Subject: Driverless forklift for two pallets side by side

Dear design office,

We fit out warehouses for drinks and food makers. Full pallets stand there in dense blocks on the floor, one on another, with no racks. We need a driverless forklift that takes two of them side by side, or one alone, finds them itself and knows when they are seated. We would order 30 a year.

The pallets are EUR pallets, 1200 x 800 x 144 mm, entered from the 800 mm side through openings 100 mm high. A pair may stand anywhere from touching to 500 mm apart, and up to 80 mm off the truck's centre. The truck must lift 2500 kg, with the load centre at 600 mm, to 8 m. Lifting should run at 0.25 m/s or more, and travel with a low load at 1.5 m/s.

Doors and mezzanines leave 3.8 m of height. Below that ceiling the forks must still reach 1.6 m. With its forks drawn together the truck may be 1.8 m wide and 3.7 m long, and its tail must swing within a radius of 2.3 m. The floor allows 8.5 t unladen.

The halls are dry, level and at 5 to 40 °C, and people walk there. ISO 3691-4 and the stability tests of ISO 22915-2 apply. Our attachments hang on ISO 2328 class 3 bars, 508 mm high; yours should too. Our batteries are 48 V in DIN 43531 C trays, 1223 x 427 x 784 mm. One charge must last four hours, and the truck must charge without help.

This is a premium machine: uptime counts for more than price. We assume that you have a truck builder's usual works, with machining, sheet metal, welding and painting, and suppliers for castings, forgings, mouldings, hydraulics and electronics.

Kind regards,
Head of warehouse projects

**Design reasoning**

**Two pallets and no legs**

The blocks decide the layout. Two touching pallets are 1600 mm wide, so support legs beside them would stand where the next row stands, and legs under the forks couldn't follow the pallets' spacing. I therefore counterbalance the load. Its centre, 600 mm from the fork faces, lies 708 mm before the body and the load axle 160 mm behind the body's front edge, a lever of 868 mm. With a wheelbase of 1540 mm, 2500 kg takes 2500 x 868 / 1540 = 1410 kg off the rear wheel. I estimate 3.2 t there unladen, which leaves about 1.8 t. Two 100 mm steel plates, a third weight set toward the tail and the battery across the middle provide it.

One driven and steered wheel at the tail turns ±90°, so the truck can pivot about the middle of its load axle. With cut rear corners the tail swings at a radius of about 2.0 m. Driving both front wheels would put motors where the mast and the load wheels need the room.

Turning the wheel at a standstill takes about 0.5 x 31 kN x 0.178 m / 4 = 700 N m. The 4 N m servo motor works through 50:1 and a ring of 108 teeth on 18, which gives about 1040 N m after losses. For travel I allow 2% rolling resistance: 9.9 t x 9.81 x 0.02 x 0.203 m = 394 N m, against 670 N m rated.

**Eight metres from a 3.4 m mast**

A mast with one moving stage would need two strokes of 3.97 m. With some 0.63 m of rail for overlap and rollers it would stand 4.6 m high, too tall for the doors. Two moving stages of 2620 mm and a carriage stroke of 2690 mm reach 70 + 2690 + 2 x 2620 = 8000 mm. The carriage moves first, so the truck grows no taller until the forks pass about 1.85 m.

Nobody has to look through this mast, so a single 80 mm ram for the carriage can stand in its middle. Two 55 mm plunger rams behind the outer rails lift the stages. Chains double their stroke, so they carry 2 x (2500 + about 1425 kg) + 460 kg, or 82 kN. At 210 bar less 5% they give 95 kN. Rods of 45 mm would need 256 bar. Extended by 2.7 m, a 55 mm rod buckles at about 128 kN and sees 50 kN at relief pressure.

At full lift the rollers of the outer and middle stages are still 3218 - 135 - 2620 = 463 mm apart. The outer rails are channels. I weld the moving I-rails from 15 mm S355 webs and 20 mm flanges of 450 HB steel, which gives hard tracks at my own 52 mm pitch. The price is straightening and grinding after welding. Rolled sections would save that work, but they would tie the nesting to a mill's sizes.

Two 70 mm ties of S690QL, welded with preheat, join the middle stage's rails behind the chains. In S355 one pallet at 8 m, fully spread and shifted, would bring a corner of them to yield, at up to 355 MPa by my estimate. S690QL of this thickness yields at 650 MPa, which leaves a margin of 650 / 355 = 1.8 and adds no weight high up or on the load wheels. That is against yield alone: stronger steel doesn't lengthen the welds' fatigue life, which I must work out before release.

**Four forks on two groups**

Four forks on common rails would need rails nearly 2 m long, wider than the truck may be. Instead each inner fork slides on a 1380 mm frame and carries two arms, and the outer fork slides on those. Moving a group spreads the pallets; moving an outer fork along its arms changes the gap in the pair. Over the outer forks this gives 560 to 1970 mm. At the narrow end all four forks enter one pallet. With normal pairs, the space between two pallets runs from 0 to 610 mm.

A laden outer fork puts 6.1 kN x 0.71 m = 4.3 kN m into arms 538 mm apart, 8 kN on each liner, before the fork's own weight. PA12 liners run dry there, and acetal ones on the frame's rails. A laden group presses on its rails with about 50 kN in all. At a friction of 0.2 it takes 10 kN to move, and its 40 mm cylinder pulls 14.5 kN.

The forks are 80 x 50 mm, cut from 42CrMo4 plate. With 625 kg at 600 mm the full section carries 110 MPa, and less than 170 MPa where a countersunk screw crosses it. This leaves out the notch at the hole's edge; a fatigue sum there is still missing. A hot-bent bar would waste less steel; at 120 forks a year I accept the offcuts.

The whole handler hangs on class 3 bars by bronze-lined hooks and shifts ±100 mm. Friction at 0.15 asks for about 19 kN, and the cylinder gives 28 kN. The bars tilt on two 40 mm pins. The load's 24.5 kN x 0.84 m and the handler's weight make about 23 kN m, against 37 kN m from two 50 mm cylinders.

A camera on a 350 mm slide looks below a carried load. Sprung flaps beside the outer forks report a seated pallet by radio, so no electric cable has to follow those forks.

**Plates, pipes and wires**

At 30 trucks a year no pattern or die pays for the frames. Nearly all structure is flat plate, cut by laser or flame and MAG-welded, with bends in the tail skirt, covers, guards and light brackets. Ram bases and heads, pins, hubs and sheaves are turned. I buy the drive, steering ring, pump, small cylinders, chains, bearings, battery and sensors.

A 43 L/min pump feeds every ram and cylinder. Two energy chains beside the mast bend at 62.5 mm and carry hoses and cables, one to the inner stage and one on to the carriage. A safety controller reads three laser scanners, two contact edges and four stop buttons. A stop removes motor torque, shuts the oil's way out of the lift rams and sets three spring brakes. These give 2 x 600 / 0.1425 + 35 x 28 / 0.203 = 13.2 kN, or 1.5 m from 2 m/s after the reaction time.

I weld the chassis round its weights, then fit wheels, drive and power pack. The nested mast is craned in and bolted at its foot and to the side stays. Energy chains, handler, doors and hood follow. For service the battery rolls out sideways, two hatches open the hood, and a screwed tail panel lets the drive wheel out.

**Where it stands against the brief**

- 2500 kg to 8 m: missed. The forks reach 8.0 m, but I allow 2500 kg only to 7 m, 2000 kg at 7.5 m and 1500 kg at 8 m. The full load up there asks for a longer wheelbase and for longer rails with more overlap; your limits still leave 0.3 m of tail radius and 0.4 m of height. Stability, mass and the loads on rollers and load wheels have to be worked out for both.
- Pallet spacing, single pallets and 80 mm offset: met, with 0 to 610 mm and ±100 mm. The lowered forks' tops are 70 mm high, under the 100 mm openings.
- Finding and sensing pallets: to be tested.
- Lift speed: met by calculation, 0.30 m/s on the main stages and 0.285 m/s in the free lift.
- Travel: met, 2 m/s with forks below 0.5 m. With the stages out it only creeps.
- Size: met, about 3.4 m high, 1.6 m wide and 3.35 m long, with a tail radius of 2.0 m.
- 1.6 m of lift below 3.8 m: met, as the truck stays about 3.4 m high until the forks pass 1.85 m.
- Mass: trucks of this rating weigh about 6.5 t. My own sum is nearer 7.4 t. Both are under 8.5 t; to be weighed.
- Battery: met, a 48 V DIN 43531 C tray of 1223 x 427 x 784 mm in a bay 465 mm deep.
- Bars: met for the 508 mm height. Your own attachments are to be tested on them, since the lower bar stays 415 mm above the floor. Forks made for a lower bar at 76 mm would hang 415 - 76 = 339 mm too high, and longer shanks would strike the body, whose front edge lies 88 mm before the bars. They would need a hook-on frame that clears the shift cylinder and sets them lower and before the body: must any of yours reach the floor? The model that follows has no such frame yet.
- Four hours: 0.8 x 775 Ah / 130 A = 4.8 h, with an estimated mean current; to be tested. Charging through the tail plate also remains to be tested.
- ISO 22915-2 and ISO 3691-4: to be tested. I estimate 75 mm of stability margin with 2500 kg at 7 m.
- Temperature range: to be tested.
- Price: not costed.

Some weak spots stay open. At full side shift a load wheel reaches its 4300 kg rating: (7400 - 3200 + 2500 + 1410) / 2 + 2500 x 100 / 1206 = 4260 kg, and the handler's shifted weight uses up the rest. The load tyres need a higher rating, and their axles and bearings a new sum. One pallet on one side at full lift spreads the outer rails by about 5 mm, and the truck's stability has to be worked out again with this spread included. That sum is still to do, and the change for 2500 kg at 8 m isn't in the model that follows yet; both hold up its release. The mast's guard alone hides 70° from the navigation laser; whether enough landmarks stay in view has to be worked out from your halls' plans, which I need from you. The heel pads hold a pallet 12 mm off the fork faces, so a full-length pallet's centre lies at 612 mm, not 600. The sums made for 600 mm must be redone for 612 mm.

design.py (build123d, millimetres) builds the pieces and their assembly, and ends with product, the parts list, where each made piece names the folder of its shop programs. Its other words: bodies: what moves as one, the first standing still; joins: how the copies of a body hold; joints: a tree, each at 0 in the pose drawn; stops: copies that meet at the end of a range; loops: pins that close a linkage; couples: gears, screws, belts and cables; rolls: how it runs on the floor; springs: their two ends; cables: drawn only; order: each copy with the way it comes from, and how far; show: about six seconds of the product at work; along: threaded on before the wire is fixed; carries: the load of its use; yearly: how many are made in a year; spec: the ratings, loads, sizes and flows of such a product; drives: what moves each axis; tools: tool points with their payload; harnesses: wires and cables with their ends, holds and runs, cut to length. Part 1 of 8:

FILE: design.py
"""Driverless counterbalanced forklift: triplex mast to 8 m, four forks for two pallets, 2500 kg."""
import math
from functools import cache

from build123d import *


# Plates of the weldments are drawn from the truck's datum (centre plane, front edge, ground), and some are centred on their thickness.
# ---------------------------------------------------------------- chassis
HALF, SKIN, PLATE, THIN = 700, 3, 20, 10  # half width; thickness of covers, frame plates and walls
CLEARANCE, BASE, TOP = 40, 60, 1072  # heights: under the floor plate, on it, under the lids
EDGE_BREAK = 0.3
APRON_Y, APRON_T = 170, 8
WALL_Y, BAY_FRONT, BAY_REAR = 375, 560, 1025
PANEL_Y = BAY_REAR + PLATE
CORNER_Y, TAIL_Y = 1700, 2030  # cut rear corners
TAIL_X = HALF - (TAIL_Y - CORNER_Y)
CHEEK_X, CHEEK_T, CHEEK_TOP = 480, 30, 297
HUMP_Y, HUMP_TOP = (55, 175), 340  # the cheeks rise through the wheel covers toward the mast
SKIRT_Y, SKIRT_TOP, SILL_TOP, LASHING_D = 1090, 530, 105, 30
DECK, DECK_T = 555, 30
STAY_X, STAY_W, STAY_H, STAY_WALL = 670, 50, 90, 5
KNEE_Y, KNEE_Z, LEG_LEAN, BEAM_RISE = 1150, 1125, 30, 11
KNEE_MITRE = (90 - LEG_LEAN - BEAM_RISE) / 2
LEG_L = (KNEE_Z - DECK) / math.cos(math.radians(LEG_LEAN))
BEAM_L = (KNEE_Y - WALL_Y - THIN) / math.cos(math.radians(BEAM_RISE))
SEAT_Z, SEAT_BOLTS = 1250, [(555, 425), (555, 495)]  # where the mast is bolted to the stays
SEAT_SHIM = 2  # chosen when the mast is plumbed
FOOT_BOLTS = [(x, 495) for x in (-250, -130, 130, 250)]
WEIGHT_T, WEIGHTS, WEIGHT_BOLTS = 100, 2, [(x, y) for x in (-520, 520) for y in (1180, 1620)]
TAIL_WEIGHT_Y, TAIL_WEIGHT_BOLTS = (1290, 1850), [(x, y) for x in (-420, 420) for y in (1400, 1760)]
WELL_D = 580  # room for the steered wheel
GATE_X, GATE_TOP = 215, 425  # steered across, the drive wheel comes out through the tail
GATE_SCREWS = [(x, z) for x in (20 - GATE_X, GATE_X - 20) for z in (BASE + 16, GATE_TOP - 25)]
NOSE_SCREWS = [(530, 70), (530, 272)]
LOCK_Z, LUG_REACH = 1022, 50
TONGUES, TONGUE_X = (730, 855), HALF - 20
DOOR_LUGS = [(BAY_FRONT - PLATE - LUG_REACH, 1), (PANEL_Y + LUG_REACH, -1)]
VENT_COLUMNS, VENT_ROWS, VENT_L, VENT_W = (562, 657, 892, 987), (1036, 1004, 972, 940), 66, 9
GRIP_Y, GRIP_Z, GRIP_L, GRIP_H = 775, 955, 96, 34
HOOD_X, HOOD_LEAN, HOOD_CORNER, HOOD_TAIL = 642, 9, 1745, 2005
HOOD_SCREWS = (1350, 1640)
HATCH, HATCH_LAP = [(595, 1090), (595, 1490), (505, 1510), (505, 1670), (355, 1820)], 30  # half the opening in the hood's top
HATCH_SCREWS, HATCH_GRIP = [(60, 1074), (611, 1290), (60, 1836)], (480, 1400)
DISPLAY_Y, DISPLAY_Z, DISPLAY_W, DISPLAY_H = 1490, 960, 112, 122
EDGE_Z, EDGE_SCREWS = 76, (420, 520, 1000, 1300, 1640)
EDGE_L, EDGE_LEAD_Y = 1720, 470
LAMP_X, LAMP_Z = 660, 392
WALL_SLOTS, WALL_SLOT = [(675, 570), (675, 1025)], (20, 80, 3)  # in the right front wall
STOP_AT, STOP_PITCH = (665, 1135), 44
REAR_STOP_X, REAR_STOP_UP = 250, 420
STATION_W, STATION_H, STATION_D, STATION_UP = 160, 50, 45, 235
BAY_RAIL_Y, BATTERY_Z, BATTERY_L, BATTERY_W, BATTERY_H = (650, 935), 120, 1223, 427, 784  # tray to DIN 43531 C
BAY_ROLLER_D, BAY_ROLLERS = 40, range(-540, 541, 180)
TRAY_Z, TRAY_SCREWS = 968, [(x, y) for x in (-590, 590) for y in (BAY_FRONT + 12, BAY_REAR - 12)]

# ---------------------------------------------------------------- wheels, drive and steering
AXLE_Y, LOAD_WHEEL_D, HUB_D, HUB_L, HUB_X = 160, 285, 220, 180, 513
AXLE_Z = LOAD_WHEEL_D / 2
AXLE_PILOT, AXLE_SEAT, AXLE_SHOULDER, BEARING_SPAN, AXLE_BOLT_R = 70, 60, 92, 88, 50
AXLE_SEAT_END, AXLE_NOSE = AXLE_SHOULDER + BEARING_SPAN + 10, HALF - SKIN - CHEEK_X
HUB_RECESS, HUB_WEB = 190, (49, 163)
WHEEL_BRAKE_D, WHEEL_BRAKE_R, BRAKE_CLOCK = 180, 79, 60
WHEEL_BRAKE_L = HUB_X + HUB_WEB[0] - CHEEK_X - CHEEK_T
# bore, outside, width, cone, cup, corner, roller, rollers, angles of raceway and roller, apex, from there to the roller
BEARING_30212 = (60, 110, 23.75, 22, 19, 2, 11.8, 19, 14.931, 13.126, -170.172, 187.151)
DRIVE_Y, DRIVE_R, DRIVE_W = 1700, 203, 178
MODULE, RING_TEETH, PINION_TEETH = 4, 108, 18
PINION_X = MODULE * (RING_TEETH + PINION_TEETH) / 2
RING_Z, RING_BOLT_R, DECK_BOLT_R, MOTOR_BOLT_R, WHEEL_BOLT_R, STEER_BOLT_R = 470, 192, 152, 105, 55, 72
MOTOR_D, MOTOR_L, LAY_X = 240, 340, 130
RIM_SEAT, NOSE_X, SHAFT_BEARINGS = -42, -20, (0, 202)  # along the wheel's shaft: the first bearing stands under the tyre's middle
BEVEL_RATIO, HELICAL_RATIO, STEER_RATIO = 6.5, 4.3, 50
STEER_STOP_D, STEER_STOP_L, STEER_STOP_R, STEER_STOP_ANGLE = 45, 100, 248, 116.5  # the gear case meets them at 92 degrees

# ---------------------------------------------------------------- power pack and electrics
TANK_X, TANK_Y, TANK_W, TANK_L, TANK_H, TANK_T = 500, 1390, 230, 600, 360, 6  # 42 L, filled with 34; the rams take 20
PUMP_X, PUMP_Y, PUMP_H = 120, 1390, 125
MANIFOLD_X, MANIFOLD_Z = 290, 730
LOOM_WAY, HOSE_WAY, LEAD_WAY = (0, 1006), (MANIFOLD_X, 928), (-535, 928)  # windows in the bulkheads
LOOM_WINDOW, HOSE_WINDOW, LARGE_HOLE, SMALL_HOLE = (126, 92, 23), (126, 52, 18), 56, 32
CONNECTOR_Y, CONNECTOR_Z, CHARGE_AT = 845, 916, (-285, 380)
INVERTER_X, INVERTER_Z = {"steering": -400, "pump": -170, "traction": 60}, 760
POST_H, PLUS_V, MINUS_V, PHASE_V, PHASE_PITCH = 90, -50, -90, 85, 45
CONTACTOR_X, FUSE_Z = -560, 850
UNIT_Y, UNIT_D, UNIT_H, SOCKET_PITCH = 665, 110, 70, 30
UNITS = {  # place across the tray, width, upper and lower row of sockets
    "Converter": (-510, 130, "battery", "24 V computer, 24 V safety"),
    "Safety controller": (-230, 340, "valve, contactor, rear stop 1, scanner 2, rear stop 2, scanner 3, brake, speed, torque off, station, link", "24 V, height, wheel 1, stop 1, stop 2, edge 1, edge 2, scanner 1, wheel 2, stages"),
    "Vehicle computer": (210, 260, "24 V, link, display, aerial, steering, pump, traction, angle", "mast, handler, camera, laser, magnet, pendant, board")}
BOARD_L, BOARD_W, BOARD_T, BOARD_LIFT = 160, 100, 1.6, 10
BOARD_HOLES = [(x, y) for x in (-74, 74) for y in (-44, 44)]
BOARD_AT = (490, 690)
BUS = "+24V GND CANH CANL"
BOARD_PORTS = {"J1": (62, BUS), "J2": (24, "OUT1 OUT2 OUT3 OUT4 OUT5 OUT6 +24V +24V"), "J3": (39, "+24V OUT7"), "J4": (50, "+24V OUT8"), "J5": (7, BUS), "J6": (-7, BUS),
               "J7": (-21, "+5V GND IN1"), "J8": (-35, "+5V GND IN2"), "J9": (-49, "+5V GND IN3"), "J10": (-63, "+24V GND IN4")}  # place along the edge, nets
SENSOR_PLUGS = {"J7": (1, 3), "J8": (1, 3), "J9": (1, 3), "J10": (2, 3)}  # Micro-Fit rows and columns: 5 V sensors, 24 V sensor and bus each have a housing of their own
SCANNER_AT, MAGNET_AT = (-195, 170), (375, 105)
MAGNET_FACE, MAGNET_WINDOW = (90, 70), 144  # no steel lies under the sensing face, or within 27 of it

# ---------------------------------------------------------------- mast
RAIL_D, FLANGE_W, FLANGE_T, WEB_T = 150, 80, 20, 15
RAIL_FOOT, RAIL_L, OUTER_TOP = 70, 3250, 3150
RAIL_TOP = RAIL_FOOT + RAIL_L
RAIL_PITCH, STAGGER = 52, 23
INNER_X, INNER_Y = 320, 255  # inside of the web, middle of the rail
MIDDLE_X, MIDDLE_Y = INNER_X + RAIL_PITCH, INNER_Y + STAGGER
OUTER_X, OUTER_Y = MIDDLE_X + RAIL_PITCH, MIDDLE_Y + STAGGER
MAST_X = OUTER_X + FLANGE_T
INNER_BACK, MIDDLE_BACK, OUTER_BACK = (y + RAIL_D / 2 for y in (INNER_Y, MIDDLE_Y, OUTER_Y))
INNER_EDGE = INNER_X + (WEB_T + FLANGE_W) / 2
ROLLER_D, ROLLER_W, ROLLER_BORE, ROLLER_END, COLLAR_T, STUB_HOLE = 110, 26, 45, 65, 4.5, 40
FOOT_ROLLER_D, FOOT_ROLLER_W = 109, 30  # the middle stage's lower rollers fill the rolled track of the outer channel
WEB_BEVEL, TRACK_STOCK = 6.5, 0.2  # the tracks of the moving rails are ground after welding
TRACK_T = FLANGE_T - TRACK_STOCK
ROLLER_SHIM = 1  # chosen for 0.2 of side play
HEAD_ROLLER_Z, HEAD_DOWEL = 3218, (MIDDLE_Y, 3172)
HEAD_BOLTS = [(MIDDLE_Y + y, HEAD_DOWEL[1]) for y in (-32, 32)]
FOOT_T, U_TIE_T, MIDDLE_HEAD_T, LOW_TIE_Z = 30, 40, 50, 640
CROWN_Z, CROWN_H, GUARD_X, GUARD_Y = 3125, 80, 345, 660
CROWN_T, DOUBLER_T = 60, 40  # the crown holds the rails together against the rollers' side thrust
LASER_REACH, LASER_DROP = 430, 200
GUARD_SCREWS = [(x, z) for x in (-290, -40, 200) for z in (SEAT_Z + 20, CROWN_Z + 20)]
TIE_X, TIE_H, INNER_TIES, RAM_TIE_Z = 335, 120, (130, 565, 2340, 3260), 1500
MIDDLE_TIE_T, RAM_TIE_T, TIE_R, COLLAR_GAP = 70, 30, 20, 3  # the ties' loaded inside corners are rounded
MIDDLE_TIES = (240, INNER_TIES[2] - MIDDLE_TIE_T / 2)  # near the rollers that press sideways at full lift
CHAIN_WAY_X, CHAIN_WAY_D, CHAIN_WAY_R = 65, 10, 5  # the two upper ties and the cross rod stand back where the free-lift chains pass
STAGE_STROKE, FREE_LIFT, RAISED = 2620, 2690, 420
MAIN_RAM = dict(rod=55, bore=63, tube=75, collar=88, thread=72, base=100, piston=170, stroke=STAGE_STROKE, rod_l=2795)
FREE_RAM = dict(rod=80, bore=88, tube=100, collar=112, thread=96, base=50, piston=80, stroke=FREE_LIFT // 2, rod_l=1460)
RAM_X, RAM_Y, RAM_LUG_Z, FREE_Y, SHELF_Z = 410, 425, 3165, 252, 115
SPIGOT, GLAND_IN, GLAND_OUT, BASE_SCREW, PORT_DOWN = 10, 55, 45, 22, 22
PORT_FLAT, BYPASS, GLAND_THREAD, RING_DOWN = 3, 4, 35, 9
STUD_D, STUD_L, BAND_Z, BAND_W, BAND_T = 36, 36, 20, 25, 2.5  # the pistons' studs M36 x 2 and guide bands
LEAD_IN, NOSE_L, BLEED_Z, BLEED_DEPTH = (2, 5), 45, 7, 9
STEADY_Z, STEADY_SCREWS = 2900, [(RAM_X + 58, RAM_Y + y) for y in (-15, 15)]
SHEAVE_R, SHEAVE_W, SHEAVE_BORE, PIN_D, JIG_PLAY = 68, 38, 68, 40, 0.25
LEAF_H, TREAD_W = 18, 32.5  # depth of the leaf chains' plates, and width between a sheave's flanges
MAIN_CHAIN_X, MAIN_SHEAVE_Y, MAIN_SHEAVE_Z = 321, 445, 3240
FREE_CHAIN_X, HEAD_Z, FREE_SHEAVE_Z, HEAD_TOP = 29, 1925, 2042, 2124
FOOT_LUG_Z, ANCHOR_T, TAKE_UP = 160, 25, 80  # the adjusters take up 2% of a main chain
REST_AT, REST_W, REST_D = (280, 278), 60, 40  # the lowered inner stage stands on two blocks
MAST_SWITCH_AT, MAST_SWITCH_H = (70, 225), 11
PIPE_D, PIPE_OFF, FEED_PIPE_X, RISER_X, RISER_CLAMPS = 15, 22, 88, (130, 268), (1400, 3040)
CROSS_PIPE_Z, CROSS_ROD_D, CROSS_ROD_KINK = 2825, 14, 10
CHAIN_X, CHAIN_W, CHAIN_T, CHAIN_PITCH = 630, 140, 45, 68  # energy chains
HANG_Y, RISE_Y = 342.5, 217.5
GUIDE_Y, GUIDE_T = HANG_Y + CHAIN_T / 2, 4
LEFT_CHAIN, RIGHT_CHAIN = (3160, 540, 988), (3160, 1238, 1500)  # heights of the fixed end, the bend and the moving end
GUIDE_ARMS, TROUGH_ARMS = (1790, 2460, 3020), (1790, 2500)
ARM_Y = 183
BEACON_Z, HOSE_PLATE_Z = 3095, 3230
HOSE_U = (45, 15, -15)  # hoses across an energy chain, outward
CABLE_U = -44

# ---------------------------------------------------------------- carriage and pallet handler
CARRIAGE_X, CARRIAGE_T = INNER_X - RAIL_PITCH + WEB_T, 25
CARRIAGE_ROLLERS, CARRIAGE_BARS, CARRIAGE_BAR_Y, CARRIAGE_BAR_T, CARRIAGE_BAR_H = (600, 835, 1020), (760, 1460), 156, 30, (120, 80)
CATCH_Z = INNER_TIES[-1] - TIE_H / 2 - (FREE_LIFT - RAISED) - 5  # the carriage's noses end their travel 5 under the stops on the top tie
CATCH_X, CATCH_SCREWS = CARRIAGE_X - 20, (-30, 10)
TILT_Y, TILT_Z, TILT_EYE, TILT_RANGE = 135, 1390, 42, (-2, 4)
TILT_RAM_X, TILT_RAM_Z, TRUNNION_Y, CLEVIS_Y = 222, 890, 232, 148
UPRIGHT_X, UPRIGHT_T = CARRIAGE_X + 1, 60
BAR_Y, BAR_T, BAR_H, BAR_L, BAR_FOOT, BAR_SPAN, LIP_T, LIP_H = 88, 35, 120, 1320, 835, 508, 21.5, 16  # carriage face to ISO 2328 class 3
UPPER_BAR_T, UPPER_BAR_H, BAR_TOP = 50, 150, BAR_FOOT + BAR_SPAN  # each hook pulls 23 kN forward and 16 kN down
HOOK_X, HOOK_L, HOOK_SCREW, SHIFT = 510, 100, 24, 100  # the hooks stay outside the uprights over the whole shift
UPPER_HOOK_BACK, UPPER_HOOK_H, LOWER_HOOK_BACK = 140, 31, 122
SHIFT_PAD_X, SHIFT_PAD_Z, SHIFT_PAD_L, SHIFT_PAD_T = 270, BAR_FOOT + 22, 120, 12.5
SHIFT_Y, SHIFT_Z, SHIFT_BORE = 109, 1080, 50
FRAME_X, FRAME_Y, FRAME_FOOT, FRAME_TOP, WINDOW_X = 690, 55, 772, 1560, 630
FRAME_BACK = FRAME_Y + PLATE
SLIDE_Y, SLIDE_H, SLIDE_T, NECK_H = 10, 60, 50, 30
RAILS_Z, ARMS_Z, RAIL_SCREWS = (817, 1355), (912, 1450), (-640, -402, -268, -100, 100, 268, 402, 640)
SLEEVE_H, SLEEVE_T, SLEEVE_WALL, SLEEVE_L, SLEEVE_SLOT, SLIDE_PLAY = 90, 80, 10, 410, 34, 0.3
SLEEVE_R, LINER_T, ARM_MID, ARM_T = 20, 5, 2, 70  # corner of the box tube, its liner; middle and depth of the outer forks' arms
RAM_Z, GAP_Y, SPREAD_Y = {-1: 1185, 1: 1265}, -4, 58
ROD_LUG_T = 30
BLOCK, CYLINDER_LUG_T = 50, 30  # end blocks of the 40/25 cylinders, and their screws
BARREL_HEAD_SCREWS, BARREL_BASE_SCREWS = [(y, z) for y in (-17, 17) for z in (-17, 17)], [(-10, z) for z in (-17, 17)]
FORK_L, FORK_W, FORK_T, FORK_Y, FORK_Z, SHANK_H = 1150, 80, 50, -108, 70 + RAISED, 1068
TIP_W, TIP_ANGLE = 40, 18
INNER_FORK, OUTER_FORK, SPREAD, GAP_CLOSE = 190, 670, (-30, 275), 400
FORK_SCREWS, PAD_SCREWS, PAD_T = (885, 1030, 1175, 1320, 1465), (560, 660, 765), 12
CARRIER_BACK, HORN_W, HORN_H, TARGET_X = FORK_Y + FORK_T + PLATE, 50, 335, 445
HORN_SCREW = (-25, -12, 95)  # on the left horn: it holds the arm of the measuring wire
CARRIER_FOOT = 740  # stays above the wheel covers when lowered and tilted
MARKER_T = 2  # the outer carrier passes over the markers with 3 to spare
FLAP_X, FLAP_Y, FLAP_Z, FLAP_LEAN, FLAP_SCREWS = 720, FORK_Y - 8, 790, 9, [(0, -60), (0, -200), (-20, -316)]
BOX_X, BOX_Z, BOX_W, BOX_H, BOX_D, BOX_T, BOX_FEET = 500, 1575, 300, 400, 120, 2, 115
BOX_LOCK = (-125, 200)
SLIDER_Y, SLIDER_FOOT, SLIDER_TOP, SLIDER_MOUNTS, CAMERA_DROP = -65, 965, 1742, (1010, 1542), 350
TAB_Z, CAMERA_Z = (992, 1437), 745
ENCODER_AT, STRING_X, SIDE_SENSOR_Z = (-255, 92, 1664), 72, 1150
SHIFT_ENCODER_AT = (-660, 1455)
DRUM_OUTLET, STRING_Y, WIRE_LUG_T = (14, -50, 15), FRAME_Y - 30, 4  # each measuring wire runs along its fork's travel, from beyond its end
WIRE_LUG_ASIDE = 25  # on the outer fork the lug stands beside the liner's screw

# ---------------------------------------------------------------- ways of looms and hoses
BRIDGE_H, LOOM_X, LOOM_Z, LOOM_L = 12, 350, 1000, 680
LEAD_BAR_Y, LEAD_BAR_Z, LEAD_BAR_T, LEAD_BAR_SCREWS = 1440, LOOM_Z - 10, 12, (-18, 18)
HOSE_D, COMB_U, TOP_WAYS = 16, (18, 41, 64, 87), ((354, 23), (336, 23), (354, 43), (338, 43))  # the loom, then three hoses
RELIEF_Z, HOOK_TIE_Z, NIPPLE, COUPLING_L, FITTING_L = 1915, 1720, 6, 24, 36
TOP_SCREWS, TOP_POST_W = [(INNER_X + WEB_T / 2, y) for y in (-10, 10)], 16
TRAY_TIES = [(-420, 940, 0), (-190, 940, 0), (-80, 940, 0), (380, 940, 180), (160, 940, 180), (70, 940, 180), (-90, 850, 0), (350, 870, 180), (70, 850, 180), (0, 620, -90), (0, 1000, 90),
             (-420, 995, 0), (-150, 995, 0)]

# ---------------------------------------------------------------- sketch and feature helpers
CUT = Mode.SUBTRACT
X, Y, Z = Vector(1, 0, 0), Vector(0, 1, 0), Vector(0, 0, 1)
SIDES = (-1, 1)
STANDING = (Align.CENTER, Align.CENTER, Align.MIN)


def rect(u0, u1, v0, v1, r=0, mode=Mode.ADD):
    """A rectangle between limits, in the open sketch."""
    with Locations(((u0 + u1) / 2, (v0 + v1) / 2)):
        if r:
            RectangleRounded(abs(u1 - u0), abs(v1 - v0), r, mode=mode)
        else:
            Rectangle(abs(u1 - u0), abs(v1 - v0), mode=mode)


def poly(*corners, mode=Mode.ADD):
    """A polygon in the open sketch; a corner's third number is its radius."""
    with BuildSketch(mode=Mode.PRIVATE) as shape:
        Polygon(*[c[:2] for c in corners], align=None)
        for u, v, r in (c for c in corners if len(c) > 2):
            fillet(shape.vertices().sort_by_distance((u, v, 0))[0], r)
    add(shape.sketch, mode=mode)


def mirrored(*half):
    """Points of the right half, followed by those of the left."""
    return [*half, *((-p[0], *p[1:]) for p in half[::-1])]


def folded(t, r, *path):
    """The section of a sheet bent along path, with its thickness to the left and inside radius r."""
    points = [Vector(p) for p in path]
    ways = [(b - a).normalized() for a, b in zip(points, points[1:])]
    near, far = [], []
    for p, before, after in zip(points, [ways[0], *ways], [*ways, ways[-1]]):
        turn = before.cross(after).Z
        q = p + Z.cross(before + after) * (t / (1 + before.dot(after)))
        near.append((p.X, p.Y, r + t * (turn > 0)) if turn else (p.X, p.Y))
        far.append((q.X, q.Y, r + t * (turn < 0)) if turn else (q.X, q.Y))
    poly(*near, *far[::-1])


def holes(d, *places):
    with Locations(*places):
        Circle(d / 2, mode=CUT)


def cut_edges(part, t, windows=False):
    """The rim on both sides of a sheet piece; its sides are the faces that are wider than its thickness t."""
    sides = [face for face in part.faces() if face.area > 0.6 * t * face.outer_wire().length]
    edges = [edge for face in sides for edge in (face if windows else face.outer_wire()).edges() if not edge.is_closed]
    return [edge for edge in edges if edges.count(edge) == 1]


def block(x0, x1, y0, y1, z0, z1, mode=Mode.ADD):
    with Locations(((x0 + x1) / 2, (y0 + y1) / 2, (z0 + z1) / 2)):
        Box(abs(x1 - x0), abs(y1 - y0), abs(z1 - z0), mode=mode)


def facing(place, way, x=None):
    """The location at place whose z points that way."""
    return Plane(place, x_dir=x or (Y if abs(way.X) > 0.9 else X), z_dir=way).location


def boss(d, length, way, *places, mode=Mode.ADD):
    with Locations(*[facing(p, way) for p in places]):
        Cylinder(d / 2, length, align=STANDING, mode=mode)


def bore(d, length, way, *places):
    boss(d, length, way, *places, mode=CUT)


def blind(d, depth, way, *places):
    """Drilled holes that end in the drill's point."""
    drill = Solid.revolve(Face(Wire.make_polygon([(0, 0, 0), (d / 2, 0, 0), (d / 2, 0, depth), (0, 0, depth + 0.3 * d)])), 360, Axis.Z)
    with Locations(*[facing(p, way) for p in places]):
        add(drill, mode=CUT)


def turned(*corners):
    """Half the section of a round piece, from (diameter, height) corners."""
    poly(*[(d / 2, z) for d, z in corners])


def circle_of(r, count, start=0, centre=(0, 0)):
    angles = [math.radians(start + 360 * k / count) for k in range(count)]
    return [(centre[0] + r * math.cos(a), centre[1] + r * math.sin(a)) for a in angles]


def grid(us, vs, centre=(0, 0)):
    return [(centre[0] + u, centre[1] + v) for u in us for v in vs]


def about(centre, places):
    return [(centre[0] + u, centre[1] + v) for u, v in places]


def pm(v):
    return (-v, v)


# ---------------------------------------------------------------- standard parts
CAP_HEAD = {3: (5.5, 2.5), 4: (7, 3), 5: (8.5, 4), 6: (10, 5), 8: (13, 6), 10: (16, 8), 12: (18, 10), 16: (24, 14), 20: (30, 17)}  # head, key
CLINCH = {3: (4.2, 6.3, 1.5), 4: (5.4, 7.9, 2), 5: (6.4, 8.7, 2), 6: (8.7, 11, 4)}  # hole, body, height
HEXAGON = {4: (7, 2.8, 5), 8: (13, 5.3, 6.8), 12: (18, 7.5, 10.8), 16: (24, 10, 14.8), 20: (30, 12.5, 18)}  # flats, bolt head, nut
CIRCLIP = {20: (19, 1.2, 4, 2.6, 2, 3.6), 40: (37.5, 1.75, 6, 4.4, 2.5, 5.6)}  # DIN 471: groove, thickness, lug, back, plier hole, gap


def hexagon(flats, z0, z1, mode=Mode.ADD):
    with BuildSketch(Plane.XY.offset(z0)) as section:
        RegularPolygon(flats / 2, 6, major_radius=False)
    extrude(section.sketch, amount=z1 - z0, mode=mode)


@cache
def cap(d, length):
    with BuildPart() as screw:
        boss(d, length, -Z, (0, 0, 0))
        boss(CAP_HEAD[d][0], d, Z, (0, 0, 0))
        hexagon(CAP_HEAD[d][1], 0.45 * d, d, CUT)
    return screw.part


@cache
def button(d, length):
    with BuildPart() as screw:
        with BuildSketch(Plane.XZ):
            turned((0, -length), (d, -length), (d, 0), (1.75 * d, 0), (1.7 * d, 0.15 * d), (1.3 * d, 0.4 * d), (0.75 * d, 0.55 * d), (0, 0.55 * d))
        revolve(axis=Axis.Z)
        hexagon(0.6 * d, 0.2 * d, 0.55 * d, CUT)
    return screw.part


@cache
def sunk(d, length):
    with BuildPart() as screw:
        with BuildSketch(Plane.XZ):
            turned((0, -length), (d, -length), (d, -0.62 * d), (2.24 * d, 0), (0, 0))
        revolve(axis=Axis.Z)
        hexagon(0.65 * d, -0.4 * d, 0, CUT)
    return screw.part


def countersinks(d, clear, depth, way, *places, under=0):
    with Locations(*[facing(p, -way) for p in places]):
        CounterSinkHole(clear / 2, 1.12 * d + under, depth, 90)


@cache
def grub(d, length):
    with BuildPart() as screw:
        boss(d, length, -Z, (0, 0, 0))
        hexagon(d / 2, -0.6 * d, 0, CUT)
    return screw.part


@cache
def dowel(d, length):
    with BuildPart() as pin:
        Cylinder(d / 2 + 0.01, length, align=STANDING)
        chamfer(pin.edges().filter_by(GeomType.CIRCLE), 1)
    return pin.part


@cache
def make_grease_nipple():
    with BuildPart() as nipple:
        with BuildSketch(Plane.XZ):
            turned((0, -5), (6, -5), (6, 3), (4.5, 5), (6.5, 7), (4, 10), (0, 10))
        revolve(axis=Axis.Z)
        hexagon(7, 0, 3)
    return nipple.part


@cache
def bolt(d, length):
    with BuildPart() as screw:
        boss(d, length, -Z, (0, 0, 0))
        hexagon(HEXAGON[d][0], 0, HEXAGON[d][1])
    return screw.part


@cache
def nut(d):
    with BuildPart() as part:
        hexagon(HEXAGON[d][0], 0, HEXAGON[d][2])
        Hole(d / 2)
    return part.part


@cache
def clinch(d):
    with BuildPart() as part:
        boss(CLINCH[d][0], 0.9, -Z, (0, 0, 0))
        boss(*CLINCH[d][1:], Z, (0, 0, 0))
        Hole(d / 2)
    return part.part


@cache
def o_ring(inside, cord=3):
    with BuildPart() as part:
        Torus((inside + cord) / 2, cord / 2)
    return part.part


def opening(size, grow=0, mode=Mode.ADD):
    """A cable way in the open sketch: a diameter, or a window's width, height and radius."""
    if isinstance(size, tuple):
        RectangleRounded(size[0] + 2 * grow, size[1] + 2 * grow, size[2] + grow, mode=mode)
    else:
        Circle(size / 2 + grow, mode=mode)


@cache
def grommet(size, wall):
    """Its rim lies on z = 0, and its bead snaps out behind the wall."""
    with BuildPart() as part:
        for grow, z0, z1 in ((3, 0, 1.5), (0, -wall, 0), (0.8, -wall - 1.5, -wall)):
            with BuildSketch(Plane.XY.offset(z0)) as section:
                opening(size, grow)
                opening(size, -3, CUT)
            extrude(section.sketch, amount=z1 - z0)
    return part.part


@cache
def ring(inside, outside, height):
    """Seals, bushes, washers, rods and sealed bearings, standing on z = 0."""
    with BuildPart() as part:
        Cylinder(outside / 2, height, align=STANDING)
        if inside:
            Hole(inside / 2)
    return part.part


@cache
def circlip(d):
    groove, t, lug, back, hole, gap = CIRCLIP[d]
    with BuildPart() as clip:
        with BuildSketch():
            with Locations((0, 0.2 * back)):
                Circle(groove / 2 + 0.8 * back)
            rect(*pm(gap / 2 + 2 * hole), 0, -groove)
            Circle(groove / 2 + lug, mode=Mode.INTERSECT)
            Circle(groove / 2, mode=CUT)
            rect(*pm(gap / 2), 0, -groove, mode=CUT)
            holes(hole, *grid(pm(gap / 2 + hole), [-math.sqrt((groove / 2 + lug - hole) ** 2 - (gap / 2 + hole) ** 2)]))
        extrude(amount=t)
    return clip.part


@cache
def taper_cup(d, outside, width, cone, cup, corner, roller, rollers, angle, lean, apex, reach):
    slope = math.tan(math.radians(angle))
    with BuildPart() as part:
        Cylinder(outside / 2, cup, align=STANDING)
        fillet(part.edges().filter_by(GeomType.CIRCLE).sort_by(Axis.Z)[0], 1.5)
        Cone(0.04 - apex * slope, 0.04 + (cup - apex) * slope, cup, align=STANDING, mode=CUT)
    return part.part


@cache
def taper_cone(d, outside, width, cone, cup, corner, roller, rollers, angle, lean, apex, reach):
    taper, slope, flare = (math.tan(math.radians(a)) for a in (angle - lean, 2 * lean - angle, lean))
    low, high, long, cage = width - 0.87 * cone, width - 0.19 * cone, 0.68 * cone, (d + outside) / 4 + 0.2 * roller
    r_low, r_high = ((z - apex) * slope + 0.05 for z in (low, high))
    with BuildPart() as part:  # cage, rollers and ribbed ring
        with Locations((0, 0, (low + high) / 2)):
            for r, mode in ((cage, Mode.ADD), (cage - 0.12 * roller, CUT)):
                Cone(r - 0.41 * cone * flare, r + 0.41 * cone * flare, 0.82 * cone, mode=mode)
        with PolarLocations(0, rollers), Locations(Location((0, 0, apex), (0, lean, 0)) * Pos(0, 0, reach)):
            Cone((reach - long / 2) * taper, (reach + long / 2) * taper, long)
        with BuildSketch(Plane.XZ):
            poly((d / 2, width - cone), (r_low + 0.12 * roller, width - cone), (r_low + 0.12 * roller, low), (r_low, low), (r_high, high),
                 (r_high + 0.35 * roller, high), (r_high + 0.35 * roller, width), (d / 2, width, corner))
        revolve(axis=Axis.Z)
    return part.part


@cache
def port_fitting(thread, flats):
    with BuildPart() as fitting:  # stud with its face seal, the hose's nut and ferrule; the bores of all fittings are drawn narrow
        boss(thread, 0.4 * thread + 4.8, -Z, (0, 0, 0))
        hexagon(flats, 0, 16)
        boss(flats - 2, FITTING_L, Z, (0, 0, 0))
        Hole(NIPPLE / 2)
    return fitting.part


@cache
def make_bulkhead_fitting():
    with BuildPart() as fitting:  # with a swivel elbow
        boss(18, 70, -Z, (0, 0, 0))
        hexagon(22, 0, 22)
        boss(20, 38, Z, (0, 0, 22))
        boss(18, 40, Y, (0, 0, 48))
        bore(NIPPLE, 122, Z, (0, 0, -70))
        bore(NIPPLE - 0.5, 40, Y, (0, 0, 48))
    return fitting.part


@cache
def make_pipe_coupling():
    with BuildPart() as fitting:  # with cutting ring and nut, 15L to ISO 8434-1
        hexagon(27, -14, 8)
        boss(19, COUPLING_L, Z, (0, 0, 0))
        bore(PIPE_D, 14, -Z, (0, 0, 0))
        Hole(NIPPLE / 2)
    return fitting.part


@cache
def make_panel_lock():
    with BuildPart() as lock:
        boss(26, 6, Z, (0, 0, 0))
        chamfer(lock.edges().group_by(Axis.Z)[-1], 2)
        boss(8, 16, -Z, (0, 0, 0))
        block(-4, 4, -4, 4, 2, 6, CUT)
    return lock.part


def spur_gear(teeth, backlash):
    """Involute teeth in the open sketch, the first on +x."""
    pitch, pressure = MODULE * teeth / 2, math.radians(20)
    base, root, tip = pitch * math.cos(pressure), pitch - 1.25 * MODULE, pitch + MODULE
    involute = lambda a: math.tan(a) - a
    thick = (math.pi * MODULE / 2 - backlash) / (2 * pitch)
    flank = lambda r: thick + involute(pressure) - involute(math.acos(base / r))
    trochoid = lambda r: thick + ((pitch - root) * math.tan(pressure) + math.sqrt(r * r - root * root)) / pitch - math.acos(root / r) + 0.04 * MODULE / r
    half = lambda r: flank(r) if r >= base else trochoid(r)
    point = lambda k, s, r: Vector(r, 0).rotate(Axis.Z, 360 * k / teeth + s * math.degrees(half(r)))
    edges = []
    for k in range(teeth):
        for s in SIDES:
            edges.append(Edge.make_spline([point(k, s, max(base, root) + (tip - max(base, root)) * (i / 4) ** 1.5) for i in range(5)]))
            if base > root:
                edges.append(Edge.make_spline([point(k, s, r) for r in (root, root + 0.3, root + 1.2, base)]))
        edges += [Edge.make_line(point(k, -1, tip), point(k, 1, tip)), Edge.make_line(point(k, 1, root), point(k + 1, -1, root))]
    add(Face(Wire.combine(edges)[0]))


# ---------------------------------------------------------------- places that several pieces share
KNEE = Location((0, KNEE_Y, KNEE_Z))
LEG_AT, BEAM_AT = KNEE * Rot(180 + LEG_LEAN, 0, 0), KNEE * Rot(90 - BEAM_RISE, 0, 0)
HOOD_AT = Location((0, HOOD_TAIL, DECK), (HOOD_LEAN, 0, 0))
REAR_STOPS = [HOOD_AT * Location((s * REAR_STOP_X, 0, REAR_STOP_UP), (0, -90, 0)) for s in SIDES]
FRONT_STOPS = [Location((s * STOP_AT[0], WALL_Y + THIN, STOP_AT[1]), (0, 90 - 90 * s, 0)) for s in SIDES]
SCANNERS = [Location((*SCANNER_AT, CLEARANCE + APRON_T)),
            *(Location((s * TAIL_X, TAIL_Y, BASE), (0, 0, s * 135)) * Pos(-s * 125, 0, 0) for s in SIDES)]  # the rear two
SCANNER_FEET, SCANNER_WALL = grid(pm(60), [-40]), grid(pm(60), [200])
SCANNER_SCREWS = grid((-32, -56), (70, 150))
HOOP_D, HOOP_REACH, HOOP_H, HOOP_R, HOOP_AT = 8, 48, 100, 16, (-81.5, -15, 48)
AXLE_BOLTS = circle_of(AXLE_BOLT_R, 4, 45)
MAGNET_BOLTS, CARRIER_BOLTS = circle_of(WHEEL_BRAKE_R, 3, 60), circle_of(WHEEL_BRAKE_R, 4, 45)
BRAKE_WAY, = circle_of(WHEEL_BRAKE_R, 1, BRAKE_CLOCK, (AXLE_Y, AXLE_Z))
DECK_BOLTS = circle_of(DECK_BOLT_R, 8, 22.5)
RING_BOLTS = circle_of(RING_BOLT_R, 8)[1:]
MOTOR_BOLTS = circle_of(MOTOR_BOLT_R, 6, 90)[:4]
WHEEL_BOLTS = circle_of(WHEEL_BOLT_R, 5)
STEER_BOLTS = circle_of(STEER_BOLT_R, 4, 45)
RACE_DOWELS, STEER_DOWELS, DOWEL_D, DOWEL_L = circle_of(DECK_BOLT_R, 2, 90), grid([0], pm(68)), 12, 40  # reamed in one jig after welding: they set the steering mesh
ANGLE_SCREWS = grid([0], pm(38))
BRAKE_SCREWS = circle_of(72.5, 3, 90)
TANK_FEET = grid(pm(80), pm(TANK_L / 2 + 15))
PUMP_FEET = grid((-60, -300), pm(125))
HEIGHT_AT = (215, 212)
MAST_SWITCH_SCREWS, MAGNET_SCREWS = grid(pm(22), [0]), grid(pm(85), (-70, -25))
ADJUSTER_WAYS, ADJUSTER_WAY = grid(pm(MAIN_CHAIN_X), [MAIN_SHEAVE_Y - SHEAVE_R]), 32  # for the studs of worn chains
WALL_WAYS, DECK_WAYS, SKIRT_WAY, HOOD_WAY = [(455, STOP_AT[1]), (490, 330)], [*grid(pm(420), [1905]), (CHARGE_AT[0], 1955)], (0, 290), (-140, 0)
CHARGE_SCREWS, CONNECTOR_SCREWS, FAN_SCREWS = grid(pm(35), pm(78)), grid(pm(17.5), [45]), grid(pm(52.5), pm(52.5))
FAN, STATION = HOOD_AT * facing((0, -SKIN, 400), -Y), HOOD_AT * facing((0, 0, STATION_UP), Y)
STATION_SCREWS, STATION_SOCKETS = grid(pm(STATION_W / 2 + 12), [0]), {name: (x, 0, -STATION_D) for name, x in (("key", -50), ("station", 0), ("pendant", 50))}


# ---------------------------------------------------------------- chassis weldment
def tail_outline(inset):
    cut = inset * math.tan(math.radians(22.5))
    return (HALF - inset, CORNER_Y - cut, 30), (TAIL_X - cut, TAIL_Y - inset, 30)


def make_floor_plate(dressed=True):
    with BuildPart() as floor:
        with BuildSketch():
            poly(*mirrored((CHEEK_X, APRON_Y), (CHEEK_X, WALL_Y), (CHEEK_X + PLATE, WALL_Y), (CHEEK_X + PLATE, WALL_Y + THIN), (HALF - THIN, WALL_Y + THIN), *tail_outline(THIN)))
            holes(WELL_D, (0, DRIVE_Y))
            rect(*pm(GATE_X), DRIVE_Y, TAIL_Y, mode=CUT)
            holes(20, *FOOT_BOLTS, *WEIGHT_BOLTS)
            with Locations(*grid(pm(RAM_X), [RAM_Y])):
                SlotCenterToCenter(2 * BASE_SCREW, 32, rotation=90, mode=CUT)  # the main rams' screws come out here
            holes(ADJUSTER_WAY, *ADJUSTER_WAYS)
            holes(6, *grid(pm(50), [0], HEIGHT_AT))
            holes(5, *about(MAST_SWITCH_AT, MAST_SWITCH_SCREWS))
        extrude(amount=PLATE)
        if dressed:
            chamfer(cut_edges(floor.part, PLATE, windows=True), EDGE_BREAK)
    return floor.part


def make_apron(dressed=True):
    with BuildPart() as apron:
        with BuildSketch():
            rect(*pm(CHEEK_X), 0, APRON_Y)
            holes(6, *[(SCANNER_AT[0] + x, SCANNER_AT[1] + y) for x, y in SCANNER_FEET], *about(MAGNET_AT, MAGNET_SCREWS))
            with Locations(MAGNET_AT):
                RectangleRounded(MAGNET_WINDOW, MAGNET_WINDOW, 6, mode=CUT)
        extrude(amount=APRON_T)
        if dressed:
            chamfer(cut_edges(apron.part, APRON_T), EDGE_BREAK)
    return apron.part


@cache
def make_wheel_cheek():
    with BuildPart() as cheek:
        with BuildSketch(Plane.YZ):
            poly((SKIN, CLEARANCE), (WALL_Y, CLEARANCE), (WALL_Y, HUMP_TOP), (HUMP_Y[1], HUMP_TOP, 20), (HUMP_Y[0], CHEEK_TOP), (SKIN, CHEEK_TOP))
            holes(AXLE_PILOT, (AXLE_Y, AXLE_Z))
            holes(9, *grid([300], (90, 240)))  # for clamping while it is bored
            holes(12, *[(AXLE_Y + y, AXLE_Z + z) for y, z in AXLE_BOLTS])
            holes(11, *circle_of(WHEEL_BRAKE_R, 3, BRAKE_CLOCK + 60, (AXLE_Y, AXLE_Z)))  # the brake's screws and socket
            holes(14, BRAKE_WAY)
        extrude(amount=CHEEK_T / 2, both=True)
    return cheek.part


@cache
def make_nose_plate():
    with BuildPart() as nose:
        with BuildSketch(Plane.XZ):
            rect(CHEEK_X + CHEEK_T, 555, CLEARANCE + 5, CHEEK_TOP - 7)
            holes(8, *NOSE_SCREWS)
        extrude(amount=THIN / 2, both=True)
    return nose.part


@cache
def make_recess_wall():
    with BuildPart() as wall:
        with BuildSketch(Plane.YZ):
            rect(WALL_Y, BAY_FRONT - PLATE, BASE, SEAT_Z - SEAT_SHIM - PLATE)
            holes(LARGE_HOLE, *WALL_WAYS)  # cable ways
        extrude(amount=PLATE / 2, both=True)
    return wall.part


@cache
def make_front_wall(lamp=False, dressed=True):
    with BuildPart() as wall:
        with BuildSketch(Plane.XZ):
            poly((CHEEK_X + PLATE, CLEARANCE), (HALF, CLEARANCE), (HALF, 1325, 8), (HALF - 65, 1325, 8), (HALF - 110, SEAT_Z), (CHEEK_X + PLATE, SEAT_Z))
            holes(5, *grid([0], pm(STOP_PITCH), STOP_AT))
            if lamp:
                holes(20.5, (LAMP_X, LAMP_Z))
                with Locations(*WALL_SLOTS):
                    opening(WALL_SLOT, mode=CUT)
        extrude(amount=THIN / 2, both=True)
        if dressed:
            chamfer(cut_edges(wall.part, THIN), EDGE_BREAK)
    return wall.part


def make_lamp_wall(dressed=True):
    return make_front_wall(lamp=True, dressed=dressed)


def bulkhead_outline(*small_ways):
    rect(*pm(HALF - THIN), BASE, TOP)
    rect(*pm(HALF - SKIN - 0.5), SILL_TOP + 20, SILL_TOP + 60)  # the doors' feet stand between these noses and the edge carriers
    for size, places in ((LOOM_WINDOW, [LOOM_WAY]), (HOSE_WINDOW, small_ways)):
        with Locations(*places):
            opening(size, mode=CUT)


def make_front_bulkhead():
    with BuildPart() as bulkhead:
        with BuildSketch(Plane.XZ):
            bulkhead_outline(HOSE_WAY)
        extrude(amount=PLATE)
    return bulkhead.part


INVERTER_SCREWS = [p for x in INVERTER_X.values() for p in grid([0], pm(125), (x, INVERTER_Z))]
SWITCH_SCREWS = [*grid(pm(45), [0], (CONTACTOR_X, INVERTER_Z + PLUS_V + 20)), *grid(pm(45), [0], (CONTACTOR_X, FUSE_Z))]
MANIFOLD_SCREWS = grid([0], pm(80), (MANIFOLD_X, MANIFOLD_Z))


def make_rear_bulkhead():
    with BuildPart() as bulkhead:  # also the inverters' heat sink
        with BuildSketch(Plane.XZ):
            bulkhead_outline(HOSE_WAY, LEAD_WAY)
            holes(8, *INVERTER_SCREWS, *MANIFOLD_SCREWS)
            holes(6, *SWITCH_SCREWS)
        extrude(amount=-PLATE)
    return bulkhead.part


@cache
def make_sill(dressed=True):
    with BuildPart() as sill:
        with BuildSketch(Plane.YZ):
            rect(WALL_Y + THIN, SKIRT_Y - 2, CLEARANCE, SILL_TOP)
            holes(6, *[(y, EDGE_Z) for y in EDGE_SCREWS[:3]])
            holes(18, (EDGE_LEAD_Y, EDGE_Z))
        extrude(amount=THIN / 2, both=True)
        if dressed:
            chamfer(cut_edges(sill.part, THIN), EDGE_BREAK)
    return sill.part


def make_skirt(dressed=True):
    with BuildPart() as skirt:
        with BuildSketch(Plane.XY.offset(CLEARANCE)):
            folded(THIN, 25, *mirrored((HALF, SKIRT_Y), (HALF, CORNER_Y), (TAIL_X, TAIL_Y)))
        extrude(amount=SKIRT_TOP - CLEARANCE)
        bore(LASHING_D, 2 * HALF, X, (-HALF, 1630, 306))  # lashing holes
        block(*pm(GATE_X), TAIL_Y - THIN, TAIL_Y, CLEARANCE, GATE_TOP, CUT)
        bore(6, 2 * HALF, X, *[(-HALF, y, EDGE_Z) for y in EDGE_SCREWS[3:]])
        with Locations(*SCANNERS[1:]):
            bore(6, THIN, Y, *[(x, 0, z) for x, z in SCANNER_WALL])
            bore(SMALL_HOLE, THIN, Y, (SKIRT_WAY[0], 0, SKIRT_WAY[1]))
        with Locations((CHARGE_AT[0], TAIL_Y, CHARGE_AT[1])):  # seat of the charging plate
            Box(74, 2 * THIN, 124, mode=CUT)
            bore(6, THIN, -Y, *[(x, 0, z) for x, z in CHARGE_SCREWS])
        if dressed:
            mouths = [edge for edge in skirt.edges().filter_by(GeomType.CIRCLE) if math.isclose(edge.radius, LASHING_D / 2)]
            chamfer(cut_edges(skirt.part, THIN) + mouths, EDGE_BREAK)
    return skirt.part


def make_tail_panel(dressed=True):
    with BuildPart() as panel:
        with BuildSketch(Plane.XZ):
            rect(*pm(GATE_X - 2), CLEARANCE, GATE_TOP - 2, 4)
            holes(9, *GATE_SCREWS)
        extrude(amount=THIN)
        if dressed:
            chamfer(cut_edges(panel.part, THIN), EDGE_BREAK)
    return panel.part


def wheel_well():
    rect(*pm(WELL_D / 2 + 5), DRIVE_Y - WELL_D / 2 - 5, TAIL_Y + WELL_D, WELL_D / 2, CUT)


@cache
def make_counterweight_plate():
    with BuildPart() as weight:
        with BuildSketch():
            poly(*mirrored((HALF - 25, PANEL_Y + 15), *tail_outline(25)))
            wheel_well()
            holes(22, *WEIGHT_BOLTS)
        extrude(amount=WEIGHT_T)
        blind(20, 40, -Z, *[(*p, WEIGHT_T) for p in TAIL_WEIGHT_BOLTS])
    return weight.part


def make_tail_weight():
    front, back = TAIL_WEIGHT_Y
    with BuildPart() as weight:  # keeps the tail down on the 4% slope of ISO 22915-2; set back at the lashing holes
        with BuildSketch():
            poly(*mirrored((HALF - 25, front), (HALF - 25, 1570, 20), (HALF - 80, 1590, 20), (HALF - 80, back - 105, 30), (HALF - 185, back, 30)))
            wheel_well()
            holes(36, *WEIGHT_BOLTS[1::2])
            holes(22, *TAIL_WEIGHT_BOLTS)
        extrude(amount=WEIGHT_T)
    return weight.part


def make_deck(dressed=True):
    with BuildPart() as deck:
        with BuildSketch():
            poly(*mirrored((HALF - THIN, PANEL_Y), *tail_outline(THIN)))
            with Locations((0, DRIVE_Y)):  # seats of the drive
                holes(260, (0, 0))
                holes(13.5, *DECK_BOLTS)
                holes(DOWEL_D, *RACE_DOWELS)
            with Locations((-PINION_X, DRIVE_Y)):
                holes(90, (0, 0))
                holes(10, *STEER_BOLTS)
                holes(DOWEL_D, *STEER_DOWELS)
            with Locations((PINION_X, DRIVE_Y)):
                holes(24, (0, 0))
                holes(6, *ANGLE_SCREWS)
            with Locations((TANK_X, TANK_Y)):
                holes(8, *TANK_FEET)
            with Locations((PUMP_X, PUMP_Y)):
                holes(10, *PUMP_FEET)
            holes(LARGE_HOLE, *DECK_WAYS)
        extrude(amount=-DECK_T)
        if dressed:
            chamfer(cut_edges(deck.part, DECK_T), EDGE_BREAK)
    return deck.part


def stay(length, start, end):
    """Box tube along z with both ends mitred."""
    with BuildPart() as tube:
        with BuildSketch(Plane.XY.offset(-STAY_H)):
            RectangleRounded(STAY_W, STAY_H, 8)
            RectangleRounded(STAY_W - 2 * STAY_WALL, STAY_H - 2 * STAY_WALL, 3, mode=CUT)
        extrude(amount=length + 2 * STAY_H)
        split(bisect_by=Plane(Rot(start, 0, 0)), keep=Keep.TOP)
        split(bisect_by=Plane(Pos(0, 0, length) * Rot(end, 0, 0)), keep=Keep.BOTTOM)
    return tube.part


@cache
def make_stay_leg():
    return stay(LEG_L, KNEE_MITRE, -LEG_LEAN)


@cache
def make_stay_beam():
    return stay(BEAM_L, -KNEE_MITRE, BEAM_RISE)


@cache
def make_mast_seat():
    with BuildPart() as seat:
        with BuildSketch():
            rect(CHEEK_X, STAY_X - STAY_W / 2, WALL_Y + THIN, BAY_FRONT - PLATE)
            holes(20, *SEAT_BOLTS)
        extrude(amount=PLATE / 2, both=True)
    return seat.part


@cache
def make_seat_shim():
    with BuildPart() as shim:
        with BuildSketch():
            rect(CHEEK_X + 15, 590, WALL_Y + 15, 530, 4)
            holes(22, *SEAT_BOLTS)
        extrude(amount=SEAT_SHIM / 2, both=True)
    return shim.part


@cache
def make_stage_rest():
    with BuildPart() as rest:
        Box(REST_W, REST_D, SHELF_Z - U_TIE_T - BASE, align=STANDING)
    return rest.part


@cache
def make_steering_stop():
    return ring(0, STEER_STOP_D, STEER_STOP_L)

@cache
def make_lifting_eye():
    with BuildPart() as eye:
        with BuildSketch(Plane.YZ):
            poly((-38, 0), (38, 0), (38, 74, 36), (-38, 74, 36))
            holes(44, (0, 37))
        extrude(amount=7.5, both=True)
    return eye.part


@cache
def make_cover_lug():
    with BuildPart() as lug:
        with BuildSketch():
            poly((-15, -15, 8), (LUG_REACH, -15), (LUG_REACH, 15), (-15, 15, 8))
            holes(8, (0, 0))
        extrude(amount=-PLATE)
    return lug.part


@cache
def make_battery_rail():
    with BuildPart() as rail:
        block(*pm(BATTERY_L / 2 + 1), *pm(25), 0, BATTERY_Z - BASE - 5)
        bore(12, 50, Y, *[(x, -25, BATTERY_Z - BASE - BAY_ROLLER_D / 2) for x in BAY_ROLLERS])
        for s in SIDES:
            blind(12, 28, -s * X, (s * (BATTERY_L / 2 + 1), 0, 35))
    return rail.part


@cache
def make_battery_roller():
    with BuildPart() as roller:  # stud and ring are drawn as one
        with BuildSketch(Plane.XZ):
            turned((0, -22), (12, -22), (12, 0), (22, 0), (22, 1), (BAY_ROLLER_D - 2, 1), (BAY_ROLLER_D, 2), (BAY_ROLLER_D, 18), (BAY_ROLLER_D - 2, 19), (0, 19))
        revolve(axis=Axis.Z)
        hexagon(6, 13, 19, CUT)
    return roller.part


@cache
def make_battery_guide():
    with BuildPart() as guide:
        Box(BATTERY_L - 20, 30, 16, align=STANDING)
    return guide.part


def make_connector_shelf():
    wall = BAY_REAR - CONNECTOR_Y
    with BuildPart() as shelf:
        with BuildSketch():
            poly(*mirrored((35, 20, 8), (35, 90), (95, wall - 40), (95, wall), (72, wall), (72, wall - 10)))  # welded on at both sides of the leads' window
            holes(6, *CONNECTOR_SCREWS)
        extrude(amount=-APRON_T)
    return shelf.part


@cache
def make_battery_keeper():
    with BuildPart() as keeper:  # stands on the floor plate, so that it can't turn
        with BuildSketch(Plane.YZ):
            poly((-40, 0), (40, 0), (40, 140, 15), (-40, 140, 15))
            holes(13.5, (0, 35))
        extrude(amount=THIN / 2, both=True)
    return keeper.part


@cache
def make_tray_ledge():
    with BuildPart() as ledge:
        with BuildSketch():
            Rectangle(60, 24)
            holes(6, (0, 0))
        extrude(amount=-THIN)
    return ledge.part
